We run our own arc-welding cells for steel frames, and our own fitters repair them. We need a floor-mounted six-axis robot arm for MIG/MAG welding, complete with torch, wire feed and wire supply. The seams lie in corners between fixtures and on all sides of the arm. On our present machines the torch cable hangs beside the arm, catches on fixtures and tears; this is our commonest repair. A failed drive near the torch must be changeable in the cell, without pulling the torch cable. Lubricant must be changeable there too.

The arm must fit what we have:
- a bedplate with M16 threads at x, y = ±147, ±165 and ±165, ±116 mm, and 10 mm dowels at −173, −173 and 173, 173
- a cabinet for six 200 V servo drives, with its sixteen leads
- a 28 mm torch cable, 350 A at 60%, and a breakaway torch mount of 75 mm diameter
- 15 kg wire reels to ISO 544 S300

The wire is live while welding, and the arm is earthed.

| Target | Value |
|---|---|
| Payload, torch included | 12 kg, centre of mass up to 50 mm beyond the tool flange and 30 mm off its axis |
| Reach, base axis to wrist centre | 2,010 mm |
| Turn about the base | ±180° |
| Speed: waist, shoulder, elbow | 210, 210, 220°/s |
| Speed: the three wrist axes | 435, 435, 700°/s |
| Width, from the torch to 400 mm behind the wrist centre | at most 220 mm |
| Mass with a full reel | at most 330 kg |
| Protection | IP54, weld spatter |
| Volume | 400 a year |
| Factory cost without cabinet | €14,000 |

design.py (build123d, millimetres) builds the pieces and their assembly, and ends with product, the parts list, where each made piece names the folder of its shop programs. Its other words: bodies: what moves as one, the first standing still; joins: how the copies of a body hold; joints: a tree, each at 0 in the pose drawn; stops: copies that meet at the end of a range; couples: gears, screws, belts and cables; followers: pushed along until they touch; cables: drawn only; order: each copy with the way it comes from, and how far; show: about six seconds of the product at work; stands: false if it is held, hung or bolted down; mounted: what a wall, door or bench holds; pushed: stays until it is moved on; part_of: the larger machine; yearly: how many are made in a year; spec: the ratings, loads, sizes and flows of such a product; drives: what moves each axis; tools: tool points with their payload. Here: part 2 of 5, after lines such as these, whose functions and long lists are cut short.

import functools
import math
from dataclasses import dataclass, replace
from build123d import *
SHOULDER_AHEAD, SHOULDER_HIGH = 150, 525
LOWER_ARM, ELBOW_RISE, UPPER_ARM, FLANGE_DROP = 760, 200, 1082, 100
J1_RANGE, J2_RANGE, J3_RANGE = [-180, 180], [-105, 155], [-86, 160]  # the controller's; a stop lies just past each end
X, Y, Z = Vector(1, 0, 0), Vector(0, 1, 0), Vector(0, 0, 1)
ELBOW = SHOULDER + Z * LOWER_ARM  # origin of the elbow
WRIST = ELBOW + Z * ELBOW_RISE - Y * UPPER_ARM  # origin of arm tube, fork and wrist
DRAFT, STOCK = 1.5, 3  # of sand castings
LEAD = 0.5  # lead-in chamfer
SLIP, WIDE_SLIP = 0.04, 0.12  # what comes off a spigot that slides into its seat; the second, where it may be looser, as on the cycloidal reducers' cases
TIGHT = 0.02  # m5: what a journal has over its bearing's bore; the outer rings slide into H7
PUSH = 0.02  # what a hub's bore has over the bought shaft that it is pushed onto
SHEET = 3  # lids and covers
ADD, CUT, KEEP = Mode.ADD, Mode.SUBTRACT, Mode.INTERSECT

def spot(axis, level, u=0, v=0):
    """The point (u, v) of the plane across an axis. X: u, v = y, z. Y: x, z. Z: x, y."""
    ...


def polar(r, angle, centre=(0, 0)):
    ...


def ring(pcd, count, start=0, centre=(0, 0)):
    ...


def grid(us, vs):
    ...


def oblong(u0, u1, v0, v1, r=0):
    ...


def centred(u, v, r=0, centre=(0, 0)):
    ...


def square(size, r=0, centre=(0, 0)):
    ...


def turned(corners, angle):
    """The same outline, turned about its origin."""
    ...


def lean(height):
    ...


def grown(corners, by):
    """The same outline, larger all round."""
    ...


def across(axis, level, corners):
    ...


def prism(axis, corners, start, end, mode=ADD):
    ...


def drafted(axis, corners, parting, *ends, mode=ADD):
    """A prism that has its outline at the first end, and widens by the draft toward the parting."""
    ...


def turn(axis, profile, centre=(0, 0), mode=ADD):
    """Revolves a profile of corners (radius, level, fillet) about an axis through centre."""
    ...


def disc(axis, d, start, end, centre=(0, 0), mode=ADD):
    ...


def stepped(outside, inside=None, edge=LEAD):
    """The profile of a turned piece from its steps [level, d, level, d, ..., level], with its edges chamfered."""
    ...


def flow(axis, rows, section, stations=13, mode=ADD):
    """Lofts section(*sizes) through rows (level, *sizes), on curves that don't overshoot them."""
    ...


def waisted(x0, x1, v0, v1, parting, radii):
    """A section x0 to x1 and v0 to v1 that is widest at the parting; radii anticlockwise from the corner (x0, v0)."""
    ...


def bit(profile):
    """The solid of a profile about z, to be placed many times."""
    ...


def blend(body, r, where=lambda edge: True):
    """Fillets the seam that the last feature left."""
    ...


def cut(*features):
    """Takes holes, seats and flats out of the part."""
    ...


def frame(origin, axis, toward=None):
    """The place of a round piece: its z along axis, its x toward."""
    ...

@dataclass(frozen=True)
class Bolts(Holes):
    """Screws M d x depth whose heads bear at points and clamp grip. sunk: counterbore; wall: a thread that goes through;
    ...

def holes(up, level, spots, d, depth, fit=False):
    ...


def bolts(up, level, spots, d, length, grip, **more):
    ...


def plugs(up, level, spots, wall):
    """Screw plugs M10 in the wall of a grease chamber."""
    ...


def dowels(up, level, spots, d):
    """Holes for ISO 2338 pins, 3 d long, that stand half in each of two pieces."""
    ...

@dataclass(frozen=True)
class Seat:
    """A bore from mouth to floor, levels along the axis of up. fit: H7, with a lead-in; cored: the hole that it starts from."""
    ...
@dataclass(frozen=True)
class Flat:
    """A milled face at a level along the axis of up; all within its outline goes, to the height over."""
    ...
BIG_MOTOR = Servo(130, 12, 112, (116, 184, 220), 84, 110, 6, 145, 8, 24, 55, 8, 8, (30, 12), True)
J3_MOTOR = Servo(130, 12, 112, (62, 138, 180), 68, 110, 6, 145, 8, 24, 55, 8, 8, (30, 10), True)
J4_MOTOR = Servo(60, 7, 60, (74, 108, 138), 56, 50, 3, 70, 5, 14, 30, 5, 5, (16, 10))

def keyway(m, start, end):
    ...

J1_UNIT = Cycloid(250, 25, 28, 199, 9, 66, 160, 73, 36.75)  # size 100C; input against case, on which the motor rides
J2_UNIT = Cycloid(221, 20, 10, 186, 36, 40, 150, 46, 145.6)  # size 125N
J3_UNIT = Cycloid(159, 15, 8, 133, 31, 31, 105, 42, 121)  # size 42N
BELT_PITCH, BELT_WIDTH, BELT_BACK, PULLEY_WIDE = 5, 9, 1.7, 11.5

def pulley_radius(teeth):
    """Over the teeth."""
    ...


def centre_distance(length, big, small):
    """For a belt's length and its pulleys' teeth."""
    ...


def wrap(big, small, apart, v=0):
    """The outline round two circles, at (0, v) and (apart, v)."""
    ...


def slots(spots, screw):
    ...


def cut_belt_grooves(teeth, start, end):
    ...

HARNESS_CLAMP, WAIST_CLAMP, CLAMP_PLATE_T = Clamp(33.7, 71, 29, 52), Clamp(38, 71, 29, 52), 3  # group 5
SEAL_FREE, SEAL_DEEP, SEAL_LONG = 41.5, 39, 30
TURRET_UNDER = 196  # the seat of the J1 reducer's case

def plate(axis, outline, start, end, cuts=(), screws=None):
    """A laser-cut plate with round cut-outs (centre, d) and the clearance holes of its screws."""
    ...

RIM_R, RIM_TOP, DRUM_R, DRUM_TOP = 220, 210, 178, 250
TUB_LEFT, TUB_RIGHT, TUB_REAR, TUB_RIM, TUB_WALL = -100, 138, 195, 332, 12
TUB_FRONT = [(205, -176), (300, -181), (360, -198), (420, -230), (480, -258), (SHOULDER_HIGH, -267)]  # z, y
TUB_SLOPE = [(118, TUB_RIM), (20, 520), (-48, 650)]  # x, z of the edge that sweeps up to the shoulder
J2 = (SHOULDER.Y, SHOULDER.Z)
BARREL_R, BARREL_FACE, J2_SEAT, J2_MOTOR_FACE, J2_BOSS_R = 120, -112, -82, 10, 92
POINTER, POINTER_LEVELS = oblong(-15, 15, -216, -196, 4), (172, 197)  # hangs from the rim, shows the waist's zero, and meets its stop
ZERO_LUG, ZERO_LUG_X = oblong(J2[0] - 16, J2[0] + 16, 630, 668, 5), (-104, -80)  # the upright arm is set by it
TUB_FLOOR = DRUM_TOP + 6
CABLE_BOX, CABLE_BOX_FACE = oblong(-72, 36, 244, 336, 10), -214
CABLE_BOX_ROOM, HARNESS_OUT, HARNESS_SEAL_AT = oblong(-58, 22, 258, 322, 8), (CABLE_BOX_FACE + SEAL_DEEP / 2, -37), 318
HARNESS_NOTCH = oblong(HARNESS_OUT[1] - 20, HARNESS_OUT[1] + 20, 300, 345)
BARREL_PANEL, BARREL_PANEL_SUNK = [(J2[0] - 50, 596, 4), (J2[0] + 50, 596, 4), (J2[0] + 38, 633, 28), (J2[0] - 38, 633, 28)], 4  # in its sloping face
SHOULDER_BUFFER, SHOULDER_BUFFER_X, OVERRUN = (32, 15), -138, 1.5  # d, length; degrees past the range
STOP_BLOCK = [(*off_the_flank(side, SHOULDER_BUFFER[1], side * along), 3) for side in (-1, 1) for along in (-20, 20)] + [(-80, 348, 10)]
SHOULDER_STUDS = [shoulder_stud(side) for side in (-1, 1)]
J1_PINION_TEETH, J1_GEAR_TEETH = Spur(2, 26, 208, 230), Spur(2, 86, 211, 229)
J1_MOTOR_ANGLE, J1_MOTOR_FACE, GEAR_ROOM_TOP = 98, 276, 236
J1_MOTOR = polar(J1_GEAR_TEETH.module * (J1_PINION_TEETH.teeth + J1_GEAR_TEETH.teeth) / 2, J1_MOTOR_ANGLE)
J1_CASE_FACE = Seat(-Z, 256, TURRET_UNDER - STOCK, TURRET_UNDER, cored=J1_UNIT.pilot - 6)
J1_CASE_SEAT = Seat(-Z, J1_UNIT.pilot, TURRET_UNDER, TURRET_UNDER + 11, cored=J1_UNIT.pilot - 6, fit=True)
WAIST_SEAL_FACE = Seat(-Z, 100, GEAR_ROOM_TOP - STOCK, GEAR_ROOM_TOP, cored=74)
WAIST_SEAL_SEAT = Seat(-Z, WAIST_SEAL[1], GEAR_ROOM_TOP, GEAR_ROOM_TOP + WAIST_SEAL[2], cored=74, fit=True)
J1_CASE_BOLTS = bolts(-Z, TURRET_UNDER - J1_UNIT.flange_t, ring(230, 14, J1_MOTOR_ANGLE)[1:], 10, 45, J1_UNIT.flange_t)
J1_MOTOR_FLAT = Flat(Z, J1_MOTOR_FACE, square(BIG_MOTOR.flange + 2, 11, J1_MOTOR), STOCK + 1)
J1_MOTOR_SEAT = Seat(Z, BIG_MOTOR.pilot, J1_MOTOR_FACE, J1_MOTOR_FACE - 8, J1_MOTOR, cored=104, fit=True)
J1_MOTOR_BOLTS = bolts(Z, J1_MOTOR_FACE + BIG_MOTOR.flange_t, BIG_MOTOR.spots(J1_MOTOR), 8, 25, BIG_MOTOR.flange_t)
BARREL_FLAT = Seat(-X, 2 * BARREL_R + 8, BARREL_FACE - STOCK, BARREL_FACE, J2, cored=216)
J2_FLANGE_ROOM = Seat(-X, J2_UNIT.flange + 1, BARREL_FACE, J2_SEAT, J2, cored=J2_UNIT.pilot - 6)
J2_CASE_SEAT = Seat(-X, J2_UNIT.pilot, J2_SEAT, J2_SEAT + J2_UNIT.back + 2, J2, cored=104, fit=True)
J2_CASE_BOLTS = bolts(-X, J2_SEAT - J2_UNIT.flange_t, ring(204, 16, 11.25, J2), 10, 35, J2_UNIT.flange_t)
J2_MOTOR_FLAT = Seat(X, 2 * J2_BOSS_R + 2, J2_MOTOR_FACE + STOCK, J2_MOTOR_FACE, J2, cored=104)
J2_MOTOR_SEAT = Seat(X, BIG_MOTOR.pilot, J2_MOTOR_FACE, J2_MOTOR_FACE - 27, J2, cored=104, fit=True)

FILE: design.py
J2_MOTOR_BOLTS = bolts(X, J2_MOTOR_FACE + BIG_MOTOR.flange_t, BIG_MOTOR.spots(J2), 8, 25, BIG_MOTOR.flange_t)
CABLE_BOX_FLAT = Flat(-X, CABLE_BOX_FACE, grown(CABLE_BOX, 8))
BOX_LID_BOLTS = bolts(-X, CABLE_BOX_FACE - SHEET, grid((-65, 29), (251, 329)), 5, 12, SHEET)
SPOOL_PAD, SPOOL_PAD_FACE, BRACKET_T = oblong(-92, 30, 256, 326, 8), TUB_RIGHT + 3, 8
SPOOL_PAD_FLAT = Flat(X, SPOOL_PAD_FACE, grown(SPOOL_PAD, 4))
SPOOL_BRACKET_BOLTS = bolts(X, SPOOL_PAD_FACE + BRACKET_T, grid((-70, -30, 10), (272, 312)), 8, 20, BRACKET_T, wall=15)
POINTER_FLAT = Flat(-Z, POINTER_LEVELS[1], grown(POINTER, 1), 4)
POINTER_BOLTS = bolts(-Z, POINTER_LEVELS[1] - 17, [(-8, -205), (8, -205)], 6, 25, 17, sunk=8)
RIM_HOLES = holes(Z, RIM_TOP + 1, ring(410, 4, 45), 8, 20)  # for transport and machining
TUB_DRAINS = holes(Z, TUB_FLOOR, [polar(146, a) for a in (-68, -40, 40)], 8, 22)  # on to the base's deck
# A bought entry plate with slit membranes shuts the waist's mouth and grips each lead
WAIST_ENTRY, WAIST_ENTRY_TOP, WAIST_SPREAD = centred(104, 86, 10), TUB_FLOOR + 10, 1.4
WAIST_ENTRY_BOLTS = bolts(Z, WAIST_ENTRY_TOP, grid((-44, 44), (-22, 26)), 5, 20, WAIST_ENTRY_TOP - TUB_FLOOR)
LEADS = {  # the diameter of each, and its place in the bundle
    "weld": (17, -0.5, 10), "gas": (6, -12.5, -8), "feeder": (5, -7, -9.5), "torch switch": (4, -11, 13),
    "J1 power": (13, 12.5, 1.5), "J1 encoder": (6, 11.5, 11), "J2 power": (13, 4.5, -11.5), "J2 encoder": (6, 13.5, -8.5),
    "J3 power": (9, -13.5, 2), "J3 encoder": (5, -5.5, -15), "J4 power": (7, -6.5, -3), "J4 encoder": (5, -13.5, 9),
    "J5 power": (4, 1.5, -1), "J5 encoder": (4, -10, -13), "J6 power": (4, -1, -4.5), "J6 encoder": (4, -16.5, -4.5),
}
J1_PLUGS = plugs(Z, TUB_FLOOR, [(72, 14), (56, -48)], TUB_FLOOR - GEAR_ROOM_TOP - 1)  # filler and vent
J2_VENT = plugs(Y, J2[0] + BARREL_R + 1, [(-32, J2[1])], 15.5)
TURRET_TAPS = (J1_PLUGS, J2_VENT, WAIST_ENTRY_BOLTS, *SHOULDER_STUDS)


def tub_section(inset):
    return lambda front: waisted(TUB_LEFT + inset, TUB_RIGHT - inset, front + inset, TUB_REAR - inset,
        0, (45 - inset, 105 - inset, 110 - inset, 30 - inset))


def shoulder_barrel(grow=0, mode=ADD):
    r = BARREL_R + grow
    turn(X, [(0, BARREL_FACE - STOCK), (r - 1.5, BARREL_FACE - STOCK), (r + 1.5, 0), (0, 0)], J2, mode)


def motor_boss(mode=ADD):
    turn(X, [(0, -60), (J2_BOSS_R - 1, -60), (J2_BOSS_R + 0.5, 0), (J2_BOSS_R, J2_MOTOR_FACE + STOCK), (0, J2_MOTOR_FACE + STOCK)], J2, mode)


@functools.cache
def turret_pattern():
    under = TURRET_UNDER + 0.5
    with BuildPart() as body:
        turn(Z, [(0, under), (188, under), (RIM_R, under + 2, 4), (RIM_R, RIM_TOP - 2, 5),
            (DRUM_R + 2, RIM_TOP + 6, 10), (DRUM_R, DRUM_TOP - 2, 16), (0, DRUM_TOP + 4)])
        disc(Z, 254, TURRET_UNDER - STOCK, under + 1)
        prism(Z, grown(POINTER, -1.5), POINTER_LEVELS[1] - 2, RIM_TOP - 6)
        flow(Z, TUB_FRONT, tub_section(0))
        blend(body, 8)
        shoulder_barrel()
        motor_boss()
        drafted(X, ZERO_LUG, 0, ZERO_LUG_X[0])
        drafted(X, grown(STOP_BLOCK, -lean(20)), -90, SHOULDER_BUFFER_X - 20)
        drafted(X, CABLE_BOX, -90, CABLE_BOX_FACE - STOCK)
        drafted(X, SPOOL_PAD, 60, SPOOL_PAD_FACE + STOCK)
    return body.part


@functools.cache
def tub_core():
    """The open tub, what lies above its edge, and the way into the cable box."""
    with BuildPart() as core:
        flow(Z, TUB_FRONT[:-1] + [(SHOULDER_HIGH + 2, TUB_FRONT[-1][1])], tub_section(TUB_WALL))
        prism(Z, square(600), 200, TUB_FLOOR, CUT)
        prism(X, grown(ZERO_LUG, 6), ZERO_LUG_X[1], 1)
        shoulder_barrel(0.3, CUT)
        prism(Y, [(150, TUB_RIM), *TUB_SLOPE, (TUB_SLOPE[-1][0], 680), (150, 680)], -280, 0)
        prism(X, [(10, TUB_RIM, 30), (205, TUB_RIM), (205, 530), (-24, 530), (-24, 470, 60)], -110, 150)
        prism(Y, [(150, TUB_RIM), *TUB_SLOPE[:2], (150, 520)], 0, 30)
        with BuildPart() as panel:
            prism(X, BARREL_PANEL, -60, 0)
            prism(Y, [*((x - BARREL_PANEL_SUNK, z) for x, z in TUB_SLOPE), (150, 680)], -280, 0, KEEP)
        motor_boss(CUT)
        drafted(Z, square(BIG_MOTOR.flange, 10, J1_MOTOR), DRUM_TOP, J1_MOTOR_FACE + STOCK, mode=CUT)
        prism(X, CABLE_BOX_ROOM, CABLE_BOX_FACE - 12, TUB_LEFT + TUB_WALL + 2)
        prism(X, HARNESS_NOTCH, CABLE_BOX_FACE - 12, CABLE_BOX_FACE + SEAL_DEEP)
    return core.part


@functools.cache
def waist_core():
    """Gear chamber, pinion well, and the groove that lightens the drum."""
    low, r = TURRET_UNDER - STOCK, J1_UNIT.pilot / 2 - STOCK
    with BuildPart() as core:
        turn(Z, [(130, low), (166, low), (164, 240, 10), (109, 240, 8), (109, 210, 5), (130, 210, 5)])
        cut([bit([(0, 0), (11, 0), (11, 36, 6), (0, 36)]).moved(Pos(p.X, p.Y, low)) for p in J1_CASE_BOLTS.points])
        disc(Z, 100, low, 240, J1_MOTOR, CUT)
        turn(Z, [(0, low), (r, low), (r - 1, GEAR_ROOM_TOP + 1, 5), (52, GEAR_ROOM_TOP + 1), (48, GEAR_ROOM_TOP - STOCK),
            (37, GEAR_ROOM_TOP - STOCK), (37, DRUM_TOP + 8), (0, DRUM_TOP + 8)])
        turn(Z, [(0, 205), (33, 205, 3), (34, 250), (52, 262), (52, J1_MOTOR_FACE + STOCK + 1), (0, J1_MOTOR_FACE + STOCK + 1)], J1_MOTOR)
    return core.part


@functools.cache
def shoulder_core():
    room, floor = J2_CASE_SEAT.d / 2 - STOCK, J2_CASE_SEAT.floor - STOCK
    with BuildPart() as core:
        turn(X, [(0, -52), (96, -52), (106, -44, 6), (106, -14, 8), (0, -14)], J2)
        prism(Y, [*((x - 14, z) for x, z in TUB_SLOPE), (150, 680)], -280, 0, CUT)
        turn(X, [(0, BARREL_FACE - STOCK), (108, BARREL_FACE - STOCK), (108, J2_SEAT - STOCK), (room, J2_SEAT - STOCK), (room, floor), (74, floor),
            (72, -16, 8), (52, -16), (52, J2_MOTOR_FACE + STOCK + 1), (0, J2_MOTOR_FACE + STOCK + 1)], J2)
    return core.part


def make_turret():
    seats = (J1_CASE_FACE, J1_CASE_SEAT, WAIST_SEAL_FACE, WAIST_SEAL_SEAT, J1_MOTOR_SEAT, BARREL_FLAT,
        J2_FLANGE_ROOM, J2_CASE_SEAT, J2_MOTOR_FLAT, J2_MOTOR_SEAT)
    with BuildPart() as turret:
        add(turret_pattern())
        cut(tub_core(), waist_core(), shoulder_core(), [f.milled() for f in (J1_MOTOR_FLAT, CABLE_BOX_FLAT, SPOOL_PAD_FLAT, POINTER_FLAT)])
        cut(*(s.bored() for s in seats))
        cut([hole for b in (J1_CASE_BOLTS, J1_MOTOR_BOLTS, J2_CASE_BOLTS, J2_MOTOR_BOLTS, BOX_LID_BOLTS, SPOOL_BRACKET_BOLTS, POINTER_BOLTS)
            for hole in b.tapped()])
        cut([hole for h in (RIM_HOLES, TUB_DRAINS) for hole in h.drilled()], *(b.tapped() for b in TURRET_TAPS))
    return turret.part


def make_pointer():
    with BuildPart() as pointer:
        prism(Z, POINTER, *POINTER_LEVELS)
        cut(POINTER_BOLTS.clear())
    return pointer.part


def make_waist_entry():
    with BuildPart() as entry:
        ways = [((WAIST_SPREAD * a, WAIST_SPREAD * b), d) for d, a, b in LEADS.values()]
        plate(Z, WAIST_ENTRY, TUB_FLOOR, WAIST_ENTRY_TOP, ways, WAIST_ENTRY_BOLTS)
    return entry.part


# J1: pinion and gear in front of the reducer's hollow input
J1_INPUT_FOOT, J1_INPUT_TOP, J1_INPUT_D, J1_INPUT_SPIGOT = 160, J1_GEAR_TEETH.start, 90, 84
J1_INPUT_RACE = (J1_INPUT_D + 16, J1_INPUT_FOOT + 14)  # the bearing that keeps it in the carrier: d, top
J1_INPUT_SEAT = [J1_INPUT_FOOT - TURRET_UNDER, J1_INPUT_RACE[0], J1_INPUT_RACE[1] - TURRET_UNDER + SLIP, J1_INPUT_D]
J1_GEAR_WEB = J1_INPUT_TOP + 11
J1_GEAR_BOLTS = bolts(Z, J1_GEAR_WEB, ring(102, 6), 5, 16, J1_GEAR_WEB - J1_INPUT_TOP, wall=5)
J1_GEAR = stepped([J1_GEAR_TEETH.start, J1_GEAR_TEETH.tip, J1_GEAR_TEETH.end],
    [J1_GEAR_TEETH.start, J1_INPUT_SPIGOT, J1_GEAR_WEB, 140, J1_GEAR_TEETH.end])
J1_WASHER, J1_WASHER_AT = (9, 28, 3), J1_MOTOR_FACE - BIG_MOTOR.shaft_l - 0.5  # ISO 7094
J1_PINION = stepped(
    [J1_PINION_TEETH.start, J1_PINION_TEETH.tip, J1_PINION_TEETH.end, 44, J1_MOTOR_FACE - BIG_MOTOR.shoulder],
    [J1_PINION_TEETH.start, 30, J1_WASHER_AT, BIG_MOTOR.shaft + PUSH, J1_MOTOR_FACE - BIG_MOTOR.shoulder],
)
J1_PINION_SCREW = bolts(-Z, J1_WASHER_AT - J1_WASHER[2], [J1_MOTOR], 8, 20, J1_WASHER[2])
J2_INPUT_SCREW = bolts(-X, J2_MOTOR_FACE - BIG_MOTOR.shaft_l - 64, [J2], 8, 80, 64)
J1_PLACE, J2_PLACE = frame(Z * TURRET_UNDER, Z), frame(spot(X, J2_SEAT, *J2), X)
J1_MOTOR_PLACE, J2_MOTOR_PLACE = frame(spot(Z, J1_MOTOR_FACE, *J1_MOTOR), Z, -Y), frame(spot(X, J2_MOTOR_FACE, *J2), X, -Z)


def make_j1_gear():
    with BuildPart() as gear:
        turn(Z, J1_GEAR)
        cut(J1_GEAR_TEETH.gaps(), J1_GEAR_BOLTS.clear())
    return gear.part


def make_j1_pinion():
    with BuildPart() as pinion:
        turn(Z, J1_PINION)
        cut(J1_PINION_TEETH.gaps())
        keyway(BIG_MOTOR, J1_WASHER_AT, J1_MOTOR_FACE)
    return pinion.part


def make_j1_input():
    """The reducer's centre gear on its bearing, with a flange for the J1 gear."""
    with BuildPart() as shaft:
        turn(Z, stepped([J1_INPUT_FOOT, J1_INPUT_RACE[0] - SLIP, J1_INPUT_RACE[1], J1_INPUT_D - SLIP, J1_INPUT_TOP - 5, 114, J1_INPUT_TOP,
            J1_INPUT_SPIGOT - SLIP, J1_GEAR_WEB], [J1_INPUT_FOOT, J1_UNIT.bore, J1_GEAR_WEB]))
        cut(J1_GEAR_BOLTS.tapped())
    return shaft.part


WELD_CABLE_D, CONDUIT_D, HARNESS_D = LEADS["weld"][0], 7, HARNESS_CLAMP.bore
LID_GROMMET, GUIDE_EYE = (-18, 280), (-263, -31)
GROMMET_HOLE = (LID_GROMMET, WELD_CABLE_D + 7)
GUIDE_BOLTS = bolts(-X, CABLE_BOX_FACE - 2 * SHEET, [(-48, 312), (-14, 312)], 4, 12, 2 * SHEET)
GUIDE_SIDES, GUIDE_FOOT, GUIDE_TOP, GUIDE_END, GUIDE_END_R, GUIDE_BEND_R = (-56, -6), 302, 338, -284, 18, 3


def make_hose_guide():
    """An angle on the box's lid, whose eye leads the welding cable upward."""
    lid, under = CABLE_BOX_FACE - SHEET, GUIDE_TOP - SHEET
    with BuildPart() as guide:
        prism(Y, [(lid, GUIDE_FOOT), (lid, GUIDE_TOP, GUIDE_BEND_R + SHEET), (GUIDE_END, GUIDE_TOP), (GUIDE_END, under),
            (lid - SHEET, under, GUIDE_BEND_R), (lid - SHEET, GUIDE_FOOT)], *GUIDE_SIDES)
        fillet(guide.edges().filter_by(Axis.Z).group_by(Axis.X)[0], GUIDE_END_R)
        disc(Z, GROMMET_HOLE[1], under, GUIDE_TOP, GUIDE_EYE, CUT)
        cut(GUIDE_BOLTS.clear())
    return guide.part


def make_box_lid():
    with BuildPart() as lid:
        plate(X, CABLE_BOX, CABLE_BOX_FACE - SHEET, CABLE_BOX_FACE, [GROMMET_HOLE], BOX_LID_BOLTS)
        cut(GUIDE_BOLTS.clear())
    return lid.part


def make_grommet(bore, hole):
    """A rubber grommet for sheet that lies from z = 0 up."""
    with BuildPart() as grommet:
        turn(Z, stepped([-2, 1.25 * hole, 0, hole, SHEET, 1.25 * hole, SHEET + 2], [-2, bore, SHEET + 2], 0.6))
    return grommet.part


# ---------------------------------------------------------------- Lower arm, about the shoulder
ARM_PARTING, ARM_WALL = -120, 8
ARM_ROWS = [(70, -174, -110, 88), (150, -176, -110, 76), (260, -174, -109, 62), (420, -168, -107, 55),
    (560, -162, -104, 54), (660, -148, -102, 60), (730, -130, -100, 70)]  # z, x0, x1, half depth
J3 = (0, LOWER_ARM)
HUB_R, HUB_OUT, HUB_FACE, HUB_WEB = 116, -178, BARREL_FACE - 2, -146
HEAD_R, HEAD_OUT, HEAD_FACE, HEAD_WEB = 90, -127, -58, -88
J3_SEAT = -33
GUARDS, GUARD_X = [oblong(y - 8, y + 8, 266, 428, 7) for y in (-52, 52)], -228  # the walls of the harness channel
CLAMP_LEVELS, CLAMP_PAD_FACE, CLAMP_HALF, CLAMP_PITCH = (240, 452), -182, HARNESS_CLAMP.half, HARNESS_CLAMP.pitch
BUFFER, BUFFER_X, BUFFER_R, BUFFER_LUG_T = (25, 15), -74, 121, 18  # d, length; each stands on a radial face about J3
BUFFER_ANGLES = {-1: 70, 1: 148}  # by the way that it faces: for the lower end of J3's range, and for the upper
HUB_PADS = ((oblong(-88, -66, 122, 150, 4), -110), (oblong(34, 62, 160, 200, 5), -103))  # outline, face


def at_the_buffer(hand, corners):
    """An outline of (radius, height over a buffer's seat) as (y, z) on the lower arm."""
    return [(y, z + LOWER_ARM, r) for y, z, r in turned([(u, hand * v, r) for u, v, r in corners], BUFFER_ANGLES[hand])]


HUB_FLAT = Seat(X, 2 * HUB_R + 22, HUB_FACE + 5, HUB_FACE, cored=0)
J2_CARRIER_SEAT = Seat(X, J2_UNIT.spigot, HUB_FACE, J2_SEAT - J2_UNIT.out, fit=True)
HUB_SPOTFACE = Seat(-X, 146, HUB_WEB - STOCK, HUB_WEB)
J2_CARRIER_BOLTS = bolts(-X, HUB_WEB, ring(120, 12, 15), 12, 40, J2_CARRIER_SEAT.floor - HUB_WEB)
J2_DOWEL = dowels(X, J2_CARRIER_SEAT.floor, [(0, 44)], 8)
HEAD_FLAT = Flat(X, HEAD_FACE, oblong(-110, 110, LOWER_ARM - 96, LOWER_ARM + 100), STOCK + 1)
J3_CARRIER_SEAT = Seat(X, J3_UNIT.spigot, HEAD_FACE, J3_SEAT - J3_UNIT.out, J3, fit=True)
HEAD_SPOTFACE = Seat(-X, 100, HEAD_WEB - STOCK, HEAD_WEB, J3)
J3_CARRIER_BOLTS = bolts(-X, HEAD_WEB, ring(78, 9, 30, J3), 10, 40, J3_CARRIER_SEAT.floor - HEAD_WEB)
J3_DOWEL = dowels(X, J3_CARRIER_SEAT.floor, [polar(39, 90, J3)], 6)
GREASE_PLUGS = plugs(-X, HUB_WEB, [(0, 0)], J2_CARRIER_BOLTS.grip), plugs(-X, HEAD_WEB, [J3], J3_CARRIER_BOLTS.grip)
CORE_HOLES = [Seat(X, 50, -106 + k * 3, -118 + k * 3, (0, z), cored=44, fit=True) for k, z in enumerate((300, 540))]
CLAMP_PADS = [oblong(-37, 37, z - 16, z + 16, 8) for z in CLAMP_LEVELS]
RAIL_T, RAIL_FACE = 4, CLAMP_PAD_FACE - 2 * CLAMP_HALF
CLAMP_BOLTS = bolts(-X, RAIL_FACE - RAIL_T, grid((-CLAMP_PITCH / 2, CLAMP_PITCH / 2), CLAMP_LEVELS), 6, 70, 2 * CLAMP_HALF + RAIL_T)
BUFFER_STUDS = [Bolts((spot(X, BUFFER_X, *polar(BUFFER_R, angle, J3)),), spot(X, 0, *polar(hand, angle + 90)), 8, 12, wall=BUFFER_LUG_T + 2)
    for hand, angle in BUFFER_ANGLES.items()]
BUFFER_FLATS = [Flat(X, BUFFER_X - 16, at_the_buffer(hand, oblong(96, 152, 0, 24, 10.5)), HEAD_FACE - BUFFER_X + 16) for hand in BUFFER_ANGLES]
ARM_HOLES = holes(X, -100, grid((-24, 24), (175, 610)), 8, 82)  # for transport and machining


def arm_section(x0, x1, half):
    return waisted(x0, x1, -half, half, ARM_PARTING, (min(20, ARM_PARTING - x0 - 2), 8, 8, min(20, ARM_PARTING - x0 - 2)))


@functools.cache
def lower_arm_pattern():
    with BuildPart() as body:
        flow(Z, ARM_ROWS, arm_section, 17)
        turn(X, [(0, HUB_OUT), (HUB_R - 1.5, HUB_OUT, 14), (HUB_R, ARM_PARTING), (HUB_R - 0.3, HUB_FACE + STOCK), (0, HUB_FACE + STOCK)])
        turn(X, [(0, HEAD_OUT), (HEAD_R + 1.3, HEAD_OUT, 6), (HEAD_R + 1.6, ARM_PARTING), (HEAD_R, HEAD_FACE + STOCK), (0, HEAD_FACE + STOCK)], J3)
        blend(body, 8, lambda edge: edge.center().X > ARM_PARTING + 10)
        turn(X, [(0, HUB_WEB - STOCK), (80, HUB_WEB - STOCK, 5), (86, HUB_OUT - 1), (0, HUB_OUT - 1)], mode=CUT)
        turn(X, [(0, HEAD_WEB - STOCK), (56, HEAD_WEB - STOCK, 5), (62, -160), (0, -160)], J3, CUT)
        for guard in GUARDS:
            drafted(X, guard, ARM_PARTING, GUARD_X)
        prism(Y, [(GUARD_X - 1, 405), (GUARD_X + 18, 432), (GUARD_X - 1, 432)], -70, 70, CUT)
        prism(Y, [(GUARD_X - 1, 282), (GUARD_X + 14, 262), (GUARD_X - 1, 262)], -70, 70, CUT)
        for pad in CLAMP_PADS:
            drafted(X, pad, -160, CLAMP_PAD_FACE - STOCK)
        for hand in BUFFER_ANGLES:
            lug = at_the_buffer(hand, [(70, -BUFFER_LUG_T, 4), (130, -BUFFER_LUG_T, 10), (130, 2, 2), (70, 2, 4)])
            drafted(X, lug, ARM_PARTING, HEAD_FACE - 1, ARM_PARTING - 4)
        for pad, face in HUB_PADS:
            drafted(X, pad, ARM_PARTING, face)
        drafted(X, oblong(6, 36, LOWER_ARM - 107, LOWER_ARM - 80, 6), ARM_PARTING, HEAD_FACE - 6)  # in line with the elbow's at zero; short, for the striker to pass
    return body.part


@functools.cache
def lower_arm_core():
    rows = [(min(max(z, 130), 655), x0 + ARM_WALL, x1 - ARM_WALL, half - ARM_WALL - 1) for z, x0, x1, half in ARM_ROWS[1:-1]]
    with BuildPart() as core:
        flow(Z, rows, lambda x0, x1, half: waisted(x0, x1, -half, half, x1 - 14, (13, 5, 5, 13)))
        for hole in CORE_HOLES:
            turn(X, [(0, -130), (22, -130), (22, ARM_PARTING), (21, -85), (0, -85)], hole.centre)
    return core.part


def make_lower_arm():
    with BuildPart() as arm:
        add(lower_arm_pattern())
        cut(lower_arm_core(), [f.milled() for f in (HEAD_FLAT, *BUFFER_FLATS)] + [Flat(-X, CLAMP_PAD_FACE, grown(pad, 4)).milled() for pad in CLAMP_PADS])
        cut(*(s.bored() for s in (HUB_FLAT, J2_CARRIER_SEAT, HUB_SPOTFACE, J3_CARRIER_SEAT, HEAD_SPOTFACE, *CORE_HOLES)))
        cut(J2_CARRIER_BOLTS.clear() + J3_CARRIER_BOLTS.clear() + J2_DOWEL.drilled() + J3_DOWEL.drilled() + ARM_HOLES.drilled())
        cut([hole for b in (*GREASE_PLUGS, CLAMP_BOLTS, *BUFFER_STUDS) for hole in b.tapped()])
    return arm.part


def make_core_plug():
    with BuildPart() as plug:
        turn(Z, stepped([0, CORE_HOLES[0].d + 0.08, 5]))
        turn(Z, stepped([1.2, CORE_HOLES[0].d - 2.4, 5], edge=0), mode=CUT)
    return plug.part


def make_buffer(size, stud):
    (d, length), r = size, stud.d / 2
    with BuildPart() as buffer:
        turn(Z, [(0, -stud.depth), (r, -stud.depth), (r, 0), (d / 2, 0), (d / 2, length, 5), (0, length)])
    return buffer.part


# The harness is gripped by two split clamps; the welding cable slides in saddles on a rail across them.
SADDLE_LEVELS, SADDLE_PITCH, SADDLE_FOOT = (206, 346, 484), 32, 6
RAIL = [(-22, 196, 4), (22, 196, 4), (35, 225, 6), (35, 255, 6), (22, 284, 6), (22, 408, 6), (35, 437, 6), (35, 467, 6), (22, 494, 4)]
RAIL += [(-u, v, r) for u, v, r in RAIL[:1:-1]]
SADDLE_BOLTS = bolts(-X, RAIL_FACE - RAIL_T - SADDLE_FOOT, grid((-SADDLE_PITCH / 2, SADDLE_PITCH / 2), SADDLE_LEVELS),
    4, 10, SADDLE_FOOT, wall=RAIL_T)


def make_hose_rail():
    with BuildPart() as rail:
        plate(X, RAIL, RAIL_FACE - RAIL_T, RAIL_FACE, screws=replace(CLAMP_BOLTS, grip=RAIL_T))
        cut(SADDLE_BOLTS.tapped())
    return rail.part


def make_saddle():
    r, half = WELD_CABLE_D / 2 + 0.5, SADDLE_PITCH / 2 + 6
    with BuildPart() as saddle:
        prism(Y, [(-half, 0), (half, 0), (half, SADDLE_FOOT, 1), (r + 2.5, SADDLE_FOOT), (r + 2.5, 2 * r + 2.5, r + 2),
            (-r - 2.5, 2 * r + 2.5, r + 2), (-r - 2.5, SADDLE_FOOT), (-half, SADDLE_FOOT, 1)], -7, 7)
        prism(Y, [(-r, 0), (r, 0), (r, 2 * r, r - 0.5), (-r, 2 * r, r - 0.5)], -7, 7, CUT)
        cut(bolts(Z, SADDLE_FOOT, [(-SADDLE_PITCH / 2, 0), (SADDLE_PITCH / 2, 0)], 4, 10, SADDLE_FOOT).clear())
    return saddle.part


# ---------------------------------------------------------------- Elbow, about J3, with the J3 and J4 drives
J4 = (0, ELBOW_RISE)
ELBOW_R, ELBOW_FACE, J3_MOTOR_FACE = 95, HEAD_FACE + 2, 58
NECK_ROWS = [(0, -93, 93), (50, -118, 66), (100, -152, 6), (150, -182, -6), (175, -188, -10)]  # z, front, rear
NECK_HALF, NECK_WALL = 54, 9
ROLL_R, ROLL_FRONT, ROLL_FACE = 80, -193, -195  # the housing's front; the reducer's output face
J4_BELT, J4_TEETH = 440, (48, 30)  # its length; on the reducer, on the motor
J4_MOTOR_AT = (centre_distance(J4_BELT, *J4_TEETH), ELBOW_RISE)
CASE_FRONT, CASE_REAR, CASE_R, CASE_COVER_T, J4_PLATE_T = -25, 8, (89, 60), 18, 6
J4_MOTOR_FACE = CASE_FRONT - J4_PLATE_T
J4_SEAT, J4_WEB = -130, -116
ELBOW_BOX = [(-134, 112, 16), (-78, 118, 30), (-26, 150, 12), (-26, 250, 12), (-116, 250, 12), (-138, 190, 30)]  # y, z
ELBOW_BOX_FACE = -168
ELBOW_BOX_FLOOR, ELBOW_BOX_HUMP = -62, ROLL_R + 2  # the floor follows the roll housing, so that no lump is cast beside it
ELBOW_LID = [ELBOW_BOX[0], (-26, 119, 6), *ELBOW_BOX[3:]]
# Harness and welding cable enter the box from below, and welding cable and wire conduit leave at its top
ELBOW_SEALS_X, ELBOW_SEALS_REAR, ELBOW_SEALS_AT = ELBOW_BOX_FACE + SEAL_DEEP / 2, -35, (122, 222)
HARNESS_IN, WELD_IN, CONDUIT_OUT = (ELBOW_SEALS_X, -85), (ELBOW_SEALS_X, -50), (ELBOW_SEALS_X, -75)
HARNESS_EARS, EARS_BACK = [(-116, 84, 10), (-26, 119, 6), (-26, 166, 6), (-116, 166, 6)], -131
TOP_LUGS = [oblong(-128, -96, 250, 306, 10), oblong(-70, -38, 250, 294, 10)]
CABLE_PAD = oblong(-122, -42, 82, 134, 8)
J4_OUT, J4_BODY, J4_BORE, J4_SHAFT, J4_SPIGOT = 142, 120, 56, 66, 100  # strain-wave unit size 32
J4_RATIO, J4_RING_T = 50, 25


def hull(r=CASE_R):
    """The outline round the J4 belt."""
    return wrap(*r, *J4_MOTOR_AT)


ELBOW_FLAT = Seat(-X, 2 * ELBOW_R + 4, ELBOW_FACE - STOCK, ELBOW_FACE, cored=154)
J3_FLANGE_ROOM = Seat(-X, J3_UNIT.flange + 1, ELBOW_FACE, J3_SEAT, cored=J3_UNIT.pilot - 6)
J3_CASE_SEAT = Seat(-X, J3_UNIT.pilot, J3_SEAT, J3_SEAT + J3_UNIT.back, cored=J3_UNIT.pilot - 6, fit=True)
J3_CASE_BOLTS = bolts(-X, J3_SEAT - J3_UNIT.flange_t, ring(147, 16, 11.25), 6, 30, J3_UNIT.flange_t)
J3_MOTOR_FLAT = Flat(X, J3_MOTOR_FACE, [(-130, -104), (104, -104), (104, 104), (-36, 104), (-36, 140), (-130, 140)], STOCK + 1)
J3_MOTOR_SEAT = Seat(X, J3_MOTOR.pilot, J3_MOTOR_FACE, J3_MOTOR_FACE - 28, cored=104, fit=True)
J3_MOTOR_BOLTS = bolts(X, J3_MOTOR_FACE + J3_MOTOR.flange_t, J3_MOTOR.spots(), 8, 30, J3_MOTOR.flange_t)
J3_INPUT_SCREW = bolts(-X, J3_MOTOR_FACE - J3_MOTOR.shaft_l - 54, [(0, 0)], 8, 70, 54)
ROLL_FLAT = Seat(-Y, 2 * ROLL_R + 4, ROLL_FRONT - STOCK, ROLL_FRONT, J4, cored=J4_OUT - 4)
J4_RING_ROOM = Seat(-Y, J4_OUT + 2, ROLL_FRONT, ROLL_FACE + J4_RING_T + 2, J4, cored=J4_BODY - 6)
J4_CASE_SEAT = Seat(-Y, J4_BODY, J4_RING_ROOM.floor, J4_SEAT, J4, cored=86, fit=True)
J4_WEB_FACE = Seat(Y, 118, J4_WEB + STOCK, J4_WEB, J4, cored=86)
J4_CASE_BOLTS = bolts(Y, J4_WEB, ring(104, 12, 15, J4), 5, 25, J4_WEB - J4_SEAT)
# Behind each of two plugs in the housing lies a grease port of the J4 reducer, with a plug of its own
J4_PORT_WAYS, J4_PORT_FROM = [spot(Y, 0, *polar(1, a)) for a in (30, 180)], spot(Y, -150, *J4)
J4_PORTS = [Bolts((J4_PORT_FROM + way * (J4_BODY / 2 - 2),), way, 6, 6, grip=-2, passage=17, kind="ISO4026") for way in J4_PORT_WAYS]
J4_HOUSING_PLUGS = [Bolts((J4_PORT_FROM + way * (ROLL_R - 1),), way, 10, 10, grip=-1, wall=ROLL_R - J4_BODY / 2, kind="ISO4026")
    for way in J4_PORT_WAYS]
CASE_FLAT = Flat(Y, CASE_REAR, oblong(-100, 195, 104, 310), 7)
CASE_FRONT_FLAT = Flat(-Y, CASE_FRONT, oblong(99, 194, ELBOW_RISE - 80, ELBOW_RISE + 80, 11))
J4_PLATE_FLAT = Flat(-Y, CASE_FRONT, oblong(86, 194, ELBOW_RISE - 95, ELBOW_RISE + 95), 20)
J4_PULLEY_WAY = Seat(-Y, 57, CASE_FRONT, CASE_FRONT + 10, J4_MOTOR_AT)  # the motor comes out with its pulley on
J4_PLATE, J4_PLATE_SPOTS = oblong(-33, 33, -50, 50, 10), grid((-18, 18), (-41, 41))
J4_PLATE_BOLTS = bolts(-Y, J4_MOTOR_FACE, [(J4_MOTOR_AT[0] + u, ELBOW_RISE + v) for u, v in J4_PLATE_SPOTS], 5, 14, J4_PLATE_T, wall=9)
CASE_COVER_SPOTS = [polar(83.5, a, J4) for a in (75, 130, 180, 230, 285)] + [polar(55, a, J4_MOTOR_AT) for a in (-75, 0, 75)]
CASE_COVER_BOLTS = bolts(Y, CASE_REAR + CASE_COVER_T - 5, CASE_COVER_SPOTS, 4, 20, CASE_COVER_T - 5, sunk=5)
CASE_DOWELS = dowels(Y, CASE_REAR, [polar(83.5, 155, J4), polar(55, -38, J4_MOTOR_AT)], 4)
ELBOW_BOX_FLAT = Flat(-X, ELBOW_BOX_FACE, oblong(-146, -18, 66, 258))
ELBOW_LID_BOLTS = bolts(-X, ELBOW_BOX_FACE - SHEET, [(-126, 122), (-30.5, 136), (-30.5, 230), (-111, 241)], 4, 10, SHEET)
CABLE_PLATE_BOLTS = bolts(X, J3_MOTOR_FACE + SHEET, grid((-115, -49), (89, 127)), 4, 10, SHEET)
CABLE_WINDOW = oblong(-108, -56, 92, 124, 8)
ELBOW_NOTCHES = oblong(HARNESS_IN[1] - 20, ELBOW_SEALS_REAR, 66, 168), oblong(CONDUIT_OUT[1] - 10, ELBOW_SEALS_REAR, 218, 262)
NECK_WAY, NECK_PANEL = oblong(-126, -86, 119, 165, 12), [(-166, 134, 3), (-127, 78, 3), (-127, 134, 3)]

ROLL_ROOM_R, ROLL_ROOM_AT = 63, (0, ELBOW_RISE + 5)  # behind the J4 reducer; it is set high, to leave the leads room under it
J3_VENT = plugs(Y, ELBOW_R + 1, [(12, 0)], 16)
STRIKER_GAP, STRIKER_END = BUFFER[1] + 1.8, BUFFER_X - 12  # the striker meets each buffer just past the range
STRIKER_ANGLES = {hand: angle + end for (hand, angle), end in zip(BUFFER_ANGLES.items(), J3_RANGE)}
LUG_HOLES = (holes(X, 56, [(-112, 296), (-54, 284)], 8, 74), holes(X, 8, [(22, -103)], 8, 66), holes(-Y, -130, [(38, 285)], 8, 16))  # for lifting and accessories
J3_PLACE, J3_MOTOR_PLACE = frame(ELBOW + X * J3_SEAT, X), frame(ELBOW + X * J3_MOTOR_FACE, X, -Y)
J4_PLACE, J4_MOTOR_PLACE = frame(ELBOW + spot(Y, 0, *J4), Y), frame(ELBOW + spot(Y, J4_MOTOR_FACE, *J4_MOTOR_AT), -Y, -Z)
J4_PLATE_PLACE = frame(J4_MOTOR_PLACE.position, -Y)


def neck_section(inset):
    return lambda front, rear: waisted(inset - NECK_HALF, NECK_HALF - inset, front + inset,
        rear - inset, 0, (30 - inset, 30 - inset, 20 - inset, 20 - inset))


def striker(root):
    """Its outline from a radius outward; each face is square to the buffer that it meets."""
    return [corner for hand, angle in STRIKER_ANGLES.items() for corner in turned([(r, hand * STRIKER_GAP, 3) for r in (root, 135)][::hand], angle)]


def elbow_barrel(mode=ADD, grow=0):
    r = ELBOW_R + grow
    turn(X, [(0, ELBOW_FACE - STOCK), (r, ELBOW_FACE - STOCK), (r + 1.6, 0), (r, J3_MOTOR_FACE + STOCK), (0, J3_MOTOR_FACE + STOCK)], mode=mode)


@functools.cache
def elbow_pattern():
    front, rear, tip = CASE_FRONT - 2, CASE_REAR + 2, J4_MOTOR_AT[0] + CASE_R[1] + 1
    with BuildPart() as body:
        prism(Y, hull(), front - 6, rear + 6)
        prism(Z, waisted(-tip, tip, front - lean(tip), rear + lean(tip), 0, (0, 0, 0, 0)), 100, 300, KEEP)
        turn(Y, [(0, ROLL_FRONT - STOCK), (ROLL_R, ROLL_FRONT - STOCK), (ROLL_R, -60, 40), (CASE_R[0] - 3, front), (0, front)], J4)
        elbow_barrel()
        flow(Z, NECK_ROWS, neck_section(0))
        drafted(X, ELBOW_BOX, -40, ELBOW_BOX_FACE - STOCK)
        drafted(X, HARNESS_EARS, EARS_BACK, ELBOW_BOX_FACE - STOCK)
        drafted(X, CABLE_PAD, 30, J3_MOTOR_FACE + STOCK)
        for lug in TOP_LUGS:
            drafted(X, lug, 0, 54, -14)
        drafted(X, oblong(6, 36, -112, -80, 6), 0, ELBOW_FACE + 2, 6)  # in line with the lower arm's at zero
        for root, end in ((84, ELBOW_FACE + 2), (115, STRIKER_END)):
            drafted(X, striker(root), 0, end, 4)
        drafted(X, NECK_PANEL, NECK_HALF + 2, NECK_HALF - 3.5, mode=CUT)
    return body.part


@functools.cache
def elbow_cores():
    """The J3 bore; the J4 bore with the belt chamber; the cable way from the box through the neck."""
    room, body = J3_CASE_SEAT.d / 2 - STOCK, J4_BODY / 2 - STOCK
    with BuildPart() as j3:
        turn(X, [(0, ELBOW_FACE - STOCK), (77, ELBOW_FACE - STOCK), (77, J3_SEAT - STOCK), (room, J3_SEAT - STOCK), (room, -6),
            (80, -4, 4), (80, 28, 6), (52, 32), (52, J3_MOTOR_FACE + STOCK), (0, J3_MOTOR_FACE + STOCK)])
    with BuildPart() as j4:
        steps = [(69, ROLL_FRONT - STOCK), (69, J4_RING_ROOM.floor - STOCK), (body, J4_RING_ROOM.floor - STOCK),
            (body, J4_SEAT - STOCK), (43, J4_SEAT - STOCK), (43, J4_WEB + STOCK)]
        turn(Y, [(0, ROLL_FRONT - STOCK), *steps, (0, J4_WEB + STOCK)], J4)
        turn(Y, [(0, J4_WEB + STOCK), (ROLL_ROOM_R, J4_WEB + STOCK, 4), (ROLL_ROOM_R, -70), (ROLL_ROOM_R + 4, -40), (ROLL_ROOM_R + 4, 0), (0, 0)], ROLL_ROOM_AT)
        prism(Y, hull((77.5, 50)), CASE_FRONT + 9, CASE_REAR + 8)
    with BuildPart() as way:
        prism(X, grown(ELBOW_BOX, -14), ELBOW_BOX_FACE - STOCK, ELBOW_BOX_FLOOR)
        turn(Y, [(0, ROLL_FRONT), (ELBOW_BOX_HUMP, ROLL_FRONT), (ELBOW_BOX_HUMP, 0), (0, 0)], J4, CUT)
        flow(Z, NECK_ROWS[1:-1], neck_section(NECK_WALL + 1), 7)
        elbow_barrel(CUT, -8)
        for notch in ELBOW_NOTCHES:
            prism(X, notch, ELBOW_BOX_FACE - STOCK, ELBOW_BOX_FACE + SEAL_DEEP)
        prism(X, NECK_WAY, -95, -NECK_HALF - 2)
        loft([across(X, -NECK_HALF - 2, NECK_WAY), across(X, -36, [(y, z - 18 * (z < 140), r) for y, z, r in NECK_WAY])])
        prism(X, CABLE_WINDOW, 30, J3_MOTOR_FACE + STOCK)
        turn(Y, [(0, -200), (80, -200), (80, -160), (68, -150), (68, -122), (66, -108), (0, -108)], J4, CUT)
        turn(Y, [(0, -120), (ROLL_ROOM_R + 7, -120), (ROLL_ROOM_R + 7, -72), (ROLL_ROOM_R + 12, -40), (92, -24), (92, 20), (0, 20)], ROLL_ROOM_AT, CUT)
    return [j3.part, j4.part, way.part]


def make_elbow():
    seats = (ELBOW_FLAT, J3_FLANGE_ROOM, J3_CASE_SEAT, J3_MOTOR_SEAT, ROLL_FLAT, J4_RING_ROOM, J4_CASE_SEAT, J4_WEB_FACE, J4_PULLEY_WAY)
    with BuildPart() as elbow:
        add(elbow_pattern())
        cut(*elbow_cores(), *(f.milled() for f in (J3_MOTOR_FLAT, CASE_FLAT, CASE_FRONT_FLAT, J4_PLATE_FLAT, ELBOW_BOX_FLAT)))
        cut(*(s.bored() for s in seats))
        cut([hole for b in (J3_CASE_BOLTS, J3_MOTOR_BOLTS, J4_PLATE_BOLTS, CASE_COVER_BOLTS, ELBOW_LID_BOLTS, CABLE_PLATE_BOLTS)
            for hole in b.tapped()])
        cut(J4_CASE_BOLTS.clear() + CASE_DOWELS.drilled() + J3_VENT.tapped(), *(h.drilled() for h in LUG_HOLES))
        cut(*(plug.tapped() for plug in J4_HOUSING_PLUGS))
    return elbow.part


def make_elbow_lid():
    with BuildPart() as lid:
        plate(X, ELBOW_LID, ELBOW_BOX_FACE - SHEET, ELBOW_BOX_FACE, screws=ELBOW_LID_BOLTS)
    return lid.part


# The leads of J3, J4, the wrist and the feeder leave the neck through a bought entry frame.
ENTRY_T = 30
ENTRY_WAYS = {  # y, z
    "J3 power": (-99, 101), "J3 encoder": (-88, 101), "gas": (-79, 101), "feeder": (-71, 101), "torch switch": (-63, 101),
    "J4 encoder": (-102, 115), "J4 power": (-92, 115), "J5 power": (-83, 115), "J5 encoder": (-76, 115), "J6 power": (-69, 115), "J6 encoder": (-62, 115),
}


def make_cable_entry():
    with BuildPart() as entry:
        plate(X, CABLE_PAD, J3_MOTOR_FACE, J3_MOTOR_FACE + SHEET, screws=CABLE_PLATE_BOLTS)
        prism(X, CABLE_WINDOW, J3_MOTOR_FACE + SHEET, J3_MOTOR_FACE + ENTRY_T)
        for name, way in ENTRY_WAYS.items():
            disc(X, LEADS[name][0], J3_MOTOR_FACE, J3_MOTOR_FACE + ENTRY_T, way, CUT)
    return entry.part


# J4 drive: a belt in a dry case, ahead of the sealed reducer. What turns fast is of aluminium, so that the motor sees about
# ten times its rotor's inertia and its brake about 125 J. The round pieces lie about z, which is y of the elbow
J4_OWN = frame(spot(Y, 0, *J4), Y)
J4_BEARING, J4_BEARING_AT = (65, 85, 10), CASE_REAR + 1  # 6813; its outer ring slides in the cover
J4_BEARING_FLOAT = 0.6  # end room behind that ring, as the reducer locates the tube
J4_SHAFT_END, J4_TUBE_FRONT, J4_TUBE_D, J4_WAIST_D, J4_FLANGE_D = -92, -112, 78, 63, 82
J4_BELT_FROM, J4_FLANGE_T = -7.5, 1.5
J4_BELT_TO = J4_BELT_FROM + PULLEY_WIDE
J4_JOURNAL, J4_TUBE_END = J4_BEARING[0] + TIGHT, J4_BEARING_AT + J4_BEARING[2]
J4_TUBE = stepped(
    [J4_TUBE_FRONT, J4_TUBE_D, J4_BELT_FROM - J4_FLANGE_T, J4_FLANGE_D, J4_BELT_FROM, 2 * pulley_radius(J4_TEETH[0]), J4_BELT_TO, J4_JOURNAL, J4_TUBE_END],
    [J4_TUBE_FRONT, J4_SHAFT, J4_SHAFT_END, J4_BORE, J4_TUBE_END], 0.3,
)
J4_TUBE_WAIST = oblong(J4_WAIST_D / 2, J4_FLANGE_D, J4_SHAFT_END + 4, J4_BELT_FROM - J4_FLANGE_T - 1)
J4_SET_SCREWS = [bolts(way, (J4_SHAFT / 2 + 5) * (way.X + way.Y), [(0, J4_TUBE_FRONT + 10)], 6, 6, -1, wall=6, kind="ISO4026") for way in (X, Y)]
J4_BELT_FLANGE = stepped([J4_BELT_TO, J4_FLANGE_D, J4_BELT_TO + J4_FLANGE_T, 70, J4_BEARING_AT], [J4_BELT_TO, J4_JOURNAL + SLIP, J4_BEARING_AT], 0.3)
J4_WASHER, J4_WASHER_AT = (5.5, 18, 2), J4_MOTOR_FACE + J4_MOTOR.shaft_l + 0.5  # ISO 7094
J4_PULLEY_FOOT = J4_MOTOR_FACE + J4_MOTOR.shoulder
J4_PULLEY = stepped([J4_PULLEY_FOOT, 26, J4_BELT_FROM - J4_FLANGE_T, 52, J4_BELT_FROM, 2 * pulley_radius(J4_TEETH[1]), J4_BELT_TO],
    [J4_PULLEY_FOOT, J4_MOTOR.shaft + PUSH, J4_WASHER_AT, 20, J4_BELT_TO], 0.3)
J4_PULLEY_SCREW = bolts(Y, J4_WASHER_AT + J4_WASHER[2], [J4_MOTOR_AT], 5, 12, J4_WASHER[2])
J4_PLATE_HOLE, J4_PLATE_SLOTS = ((0, 0), J4_MOTOR.pilot + 0.3), slots(J4_PLATE_SPOTS, J4_PLATE_BOLTS.d)
J4_MOTOR_BOLTS = bolts(Z, J4_MOTOR.flange_t, J4_MOTOR.spots(), 5, 12, J4_MOTOR.flange_t, wall=J4_PLATE_T)
COVER_BACK, SLEEVE_D, SLEEVE_BORE, SLEEVE_FLANGE = CASE_REAR + CASE_COVER_T, 54.5, 50, (76, 5)
SLEEVE = stepped([ROLL_FACE - 2, SLEEVE_D, COVER_BACK, SLEEVE_FLANGE[0], COVER_BACK + SLEEVE_FLANGE[1]],
    [ROLL_FACE - 2, SLEEVE_BORE, COVER_BACK + SLEEVE_FLANGE[1]], 0.8)
SLEEVE_BOLTS = bolts(Y, COVER_BACK + SLEEVE_FLANGE[1], ring(66, 4, 45, J4), 4, 10, SLEEVE_FLANGE[1], wall=6)
SLEEVE_HOLES = SLEEVE_BOLTS.seen_from(J4_OWN)
J4_BEARING_SEAT = Seat(-Y, J4_BEARING[1], CASE_REAR, J4_TUBE_END + J4_BEARING_FLOAT, J4, fit=True)
COVER_RELIEF = Seat(-Y, 79, J4_BEARING_SEAT.floor, J4_TUBE_END + 1, J4)
SLEEVE_SEAT = Seat(-Y, 55, COVER_RELIEF.floor, COVER_BACK + LEAD, J4)
# The dowel beside the bearing sets the cover by a round hole, the far one by a slot that points at it
COVER_PIN_HOLE, COVER_SLOT_PLAY = replace(CASE_DOWELS, points=CASE_DOWELS.points[:1]).turned_over(), 0.5
DOWEL_SPAN = CASE_DOWELS.points[1] - CASE_DOWELS.points[0]
COVER_SLOT = Flat(-Y, CASE_REAR + CASE_DOWELS.depth, [(CASE_DOWELS.points[1].X + u, CASE_DOWELS.points[1].Z + v, r) for u, v, r in turned(
    centred(CASE_DOWELS.d + 2 * COVER_SLOT_PLAY, CASE_DOWELS.d, CASE_DOWELS.d / 2), math.degrees(math.atan2(DOWEL_SPAN.Z, DOWEL_SPAN.X)))], CASE_DOWELS.depth)
SHELF_T, SHELF_Z = 5, 112
FEEDER_BRACKET_BOLTS = bolts(Y, COVER_BACK + SHELF_T, [(x, 146) for x in (-28, 28, 76)], 6, 16, SHELF_T)
# Of the 24 holes in the output ring, those are used that a long straight bit reaches past the side covers' bosses
ROLL_BOLTS = bolts(-Y, ROLL_FACE - 14, [polar(65, a, J4) for a in (60, 75, 105, 120, 210, 225, 240, 255, 285, 300, 315, 330)], 6, 25, 14)
ROLL_DOWEL = dowels(Y, ROLL_FACE, [polar(65, 90, J4)], 5)


def make_j4_case():
    front = ROLL_FACE + J4_RING_T + 0.1
    with BuildPart() as case:
        turn(Z, stepped([front - 14, 104, front, J4_BODY - SLIP, J4_SEAT], [front - 14, 90, J4_SEAT - 16, J4_SHAFT + 4, J4_SEAT]))
        cut(J4_CASE_BOLTS.seen_from(J4_OWN).tapped(), *(port.seen_from(J4_OWN).tapped() for port in J4_PORTS))
    return case.part


def make_j4_output():
    """The crossed roller bearing's outer ring, with the flexspline."""
    back = ROLL_FACE + J4_RING_T
    with BuildPart() as output:
        turn(Z, stepped([ROLL_FACE - 3, J4_SPIGOT - SLIP, ROLL_FACE, J4_OUT, back],
            [ROLL_FACE - 3, J4_BORE, ROLL_FACE + 4, J4_SHAFT + 0.06, back - 14, 104.06, back]))
        cut(ROLL_BOLTS.seen_from(J4_OWN).tapped() + ROLL_DOWEL.seen_from(J4_OWN).turned_over().drilled())
    return output.part


def make_j4_generator():
    start, back = ROLL_FACE + 4.1, ROLL_FACE + J4_RING_T
    with BuildPart() as generator:
        turn(Z, stepped([start, J4_SHAFT, back + 4, 89.5, J4_SEAT - 16.1, J4_SHAFT + 4 - SLIP, J4_TUBE_FRONT - 1, J4_SHAFT - SLIP, J4_SHAFT_END],
            [start, J4_BORE, J4_SHAFT_END]))
        for way in (X, Y):
            prism(way, oblong(-12, 12, J4_TUBE_FRONT + 4, J4_TUBE_FRONT + 16), J4_SHAFT / 2 - 1, J4_SHAFT, CUT)
    return generator.part


def make_j4_drive_tube():
    with BuildPart() as tube:
        turn(Z, J4_TUBE)
        turn(Z, J4_TUBE_WAIST, mode=CUT)
        cut_belt_grooves(J4_TEETH[0], J4_BELT_FROM, J4_BELT_TO)
        cut(*(b.tapped() for b in J4_SET_SCREWS))
    return tube.part


def make_j4_belt_flange():
    with BuildPart() as flange:
        turn(Z, J4_BELT_FLANGE)
    return flange.part


def make_j4_pulley():
    with BuildPart() as pulley:
        turn(Z, J4_PULLEY)
        cut_belt_grooves(J4_TEETH[1], J4_BELT_FROM, J4_BELT_TO)
        keyway(J4_MOTOR, J4_PULLEY_FOOT, J4_WASHER_AT)
    return pulley.part


def make_j4_motor_plate():
    with BuildPart() as part:
        plate(Z, J4_PLATE, -J4_PLATE_T, 0, [J4_PLATE_HOLE])
        for slot in J4_PLATE_SLOTS:
            prism(Z, slot, -J4_PLATE_T, 0, CUT)
        cut(J4_MOTOR_BOLTS.tapped())
    return part.part


def make_case_cover():
    with BuildPart() as cover:
        prism(Y, hull(), CASE_REAR, COVER_BACK)
        cut(*(s.bored() for s in (J4_BEARING_SEAT, COVER_RELIEF, SLEEVE_SEAT)), COVER_SLOT.milled())
        cut(CASE_COVER_BOLTS.clear() + COVER_PIN_HOLE.drilled() + SLEEVE_BOLTS.tapped() + FEEDER_BRACKET_BOLTS.tapped())
    return cover.part


def make_roll_sleeve():
    with BuildPart() as sleeve:
        turn(Z, SLEEVE)
        cut(SLEEVE_HOLES.clear())
    return sleeve.part


# ---------------------------------------------------------------- Upper arm: tube and fork, about the wrist centre
TO_WRIST = Location(WRIST - ELBOW)
TUBE_REAR, TUBE_FRONT, TUBE_R, TUBE_WALL, TUBE_FLANGE_R, TUBE_FLANGE_T = UPPER_ARM + ROLL_FACE, 440, 58, 7, 73, 14
SIDE_COVER, SIDE_FACE = oblong(474, 808, -24, 48, 22), 66  # y, z
SIDE_WINDOW = grown(SIDE_COVER, -13)
SIDE_SPOTS = [(481, 12)] + [(y, z) for z in (-17.5, 41.5) for y in (530, 641, 752)] + [(801, 12)]
SIDE_BOLTS = [bolts(way, way.X * (SIDE_FACE + SHEET), SIDE_SPOTS, 4, 10, SHEET, kind="ISO7380") for way in (X, -X)]
TUBE_BOLTS, TUBE_DOWEL = ROLL_BOLTS.seen_from(TO_WRIST), ROLL_DOWEL.seen_from(TO_WRIST)
# The fork's screws go in from between its cheeks, into a flange inside the tube
FORK_SPIGOT, FORK_JOINT, FORK_FLOOR, INNER_FLANGE_T, TORCH_WAY_D = 106, TUBE_FRONT + 3, 428, 16, 54
FORK_BOLTS = bolts(-Y, FORK_FLOOR, [polar(34, a) for a in (0, 35, 145, 180, 216, 252, 288, 324)], 6, 30, FORK_JOINT - FORK_FLOOR, wall=INNER_FLANGE_T)
FORK_DOWEL = dowels(Y, FORK_JOINT, [polar(44, 270)], 5)
ROLL_SEAT = Seat(Y, J4_SPIGOT, TUBE_REAR, TUBE_REAR - 4, cored=94, fit=True)
FLANGE_BACK = oblong(TUBE_R + 1, TUBE_FLANGE_R + 1, TUBE_REAR - TUBE_FLANGE_T - 5, TUBE_REAR - TUBE_FLANGE_T)
FORK_SEAT = Seat(-Y, FORK_SPIGOT, TUBE_FRONT, FORK_JOINT, cored=48, fit=True)
TUBE_MOUTH = Seat(-Y, TORCH_WAY_D, FORK_JOINT, FORK_JOINT + INNER_FLANGE_T + 2, cored=FORK_SEAT.cored, fit=True)


@functools.cache
def arm_tube_pattern():
    front, rear, r, last = TUBE_FRONT - STOCK, TUBE_REAR + STOCK, TUBE_FLANGE_R, TUBE_REAR - TUBE_FLANGE_T
    with BuildPart() as body:
        turn(Y, [(0, front - 4), (TUBE_R, front - 4), (TUBE_R, last - 4.5, 2), (r, last - 1.5, 2), (r, rear + 4), (0, rear + 4)])
        prism(Z, waisted(-r - 1, r + 1, front - lean(r), rear + lean(r), 0, (0, 0, 0, 0)), -r - 1, r + 1, KEEP)
        drafted(X, SIDE_COVER, 0, SIDE_FACE + STOCK, -SIDE_FACE - STOCK)
        blend(body, 4)
    return body.part


@functools.cache
def arm_tube_core():
    r, front, rear = TUBE_R - TUBE_WALL, TUBE_FRONT - STOCK - 4, TUBE_REAR + STOCK + 4
    mouth, flange = FORK_SEAT.cored / 2, FORK_JOINT + INNER_FLANGE_T
    with BuildPart() as core:
        turn(Y, [(0, front), (mouth, front), (mouth, flange), (r, flange, 8), (r, rear - 40), (47, rear - 20), (47, rear), (0, rear)])
        drafted(X, SIDE_WINDOW, 0, SIDE_FACE + STOCK, -SIDE_FACE - STOCK)
    return core.part


def make_arm_tube():
    with BuildPart() as tube:
        add(arm_tube_pattern())
        cut(arm_tube_core(), [Flat(way, way.X * SIDE_FACE, grown(SIDE_COVER, 4)).milled() for way in (X, -X)])
        cut(Flat(Y, TUBE_REAR, square(160)).milled(), Flat(-Y, TUBE_FRONT, square(160)).milled())
        cut(*(s.bored() for s in (ROLL_SEAT, FORK_SEAT, TUBE_MOUTH)))
        turn(Y, FLANGE_BACK, mode=CUT)
        cut(TUBE_BOLTS.clear() + FORK_BOLTS.tapped())
        cut(SIDE_BOLTS[0].tapped() + SIDE_BOLTS[1].tapped() + TUBE_DOWEL.drilled() + FORK_DOWEL.turned_over().drilled())
    return tube.part


# The flying leads of the wrist motors end in plugs that are clipped to the inside of the side covers;
# those for power and for the encoder differ, so that they can't be mixed up
LEAD_PLUG_L, LEAD_PLUG_AT = 44, 580
LEAD_PLUG_SIDES, LEAD_PLUG_LEVELS = (12, 14), (22, 2)  # across, and z: of the power plug and of the encoder plug


@functools.cache
def make_lead_plug(which):
    """Plug and socket, latched, on the foot of their clip; the leads run along x."""
    side, length = LEAD_PLUG_SIDES[which], LEAD_PLUG_L
    with BuildPart() as plug:
        prism(Z, oblong(-10, 10, -side / 2 - 2, side / 2 + 2, 2), 0, 2)
        prism(X, square(side, 1.5, (0, side / 2 + 1)), -length / 2, length / 2)
        prism(Y, [(-8, side), (8, side), (8, side + 4), (-8, side + 2)], -2.5, 2.5)  # latch
    return plug.part


def make_side_cover():
    with BuildPart() as cover:
        plate(X, SIDE_COVER, SIDE_FACE, SIDE_FACE + SHEET, screws=SIDE_BOLTS[0])
    return cover.part
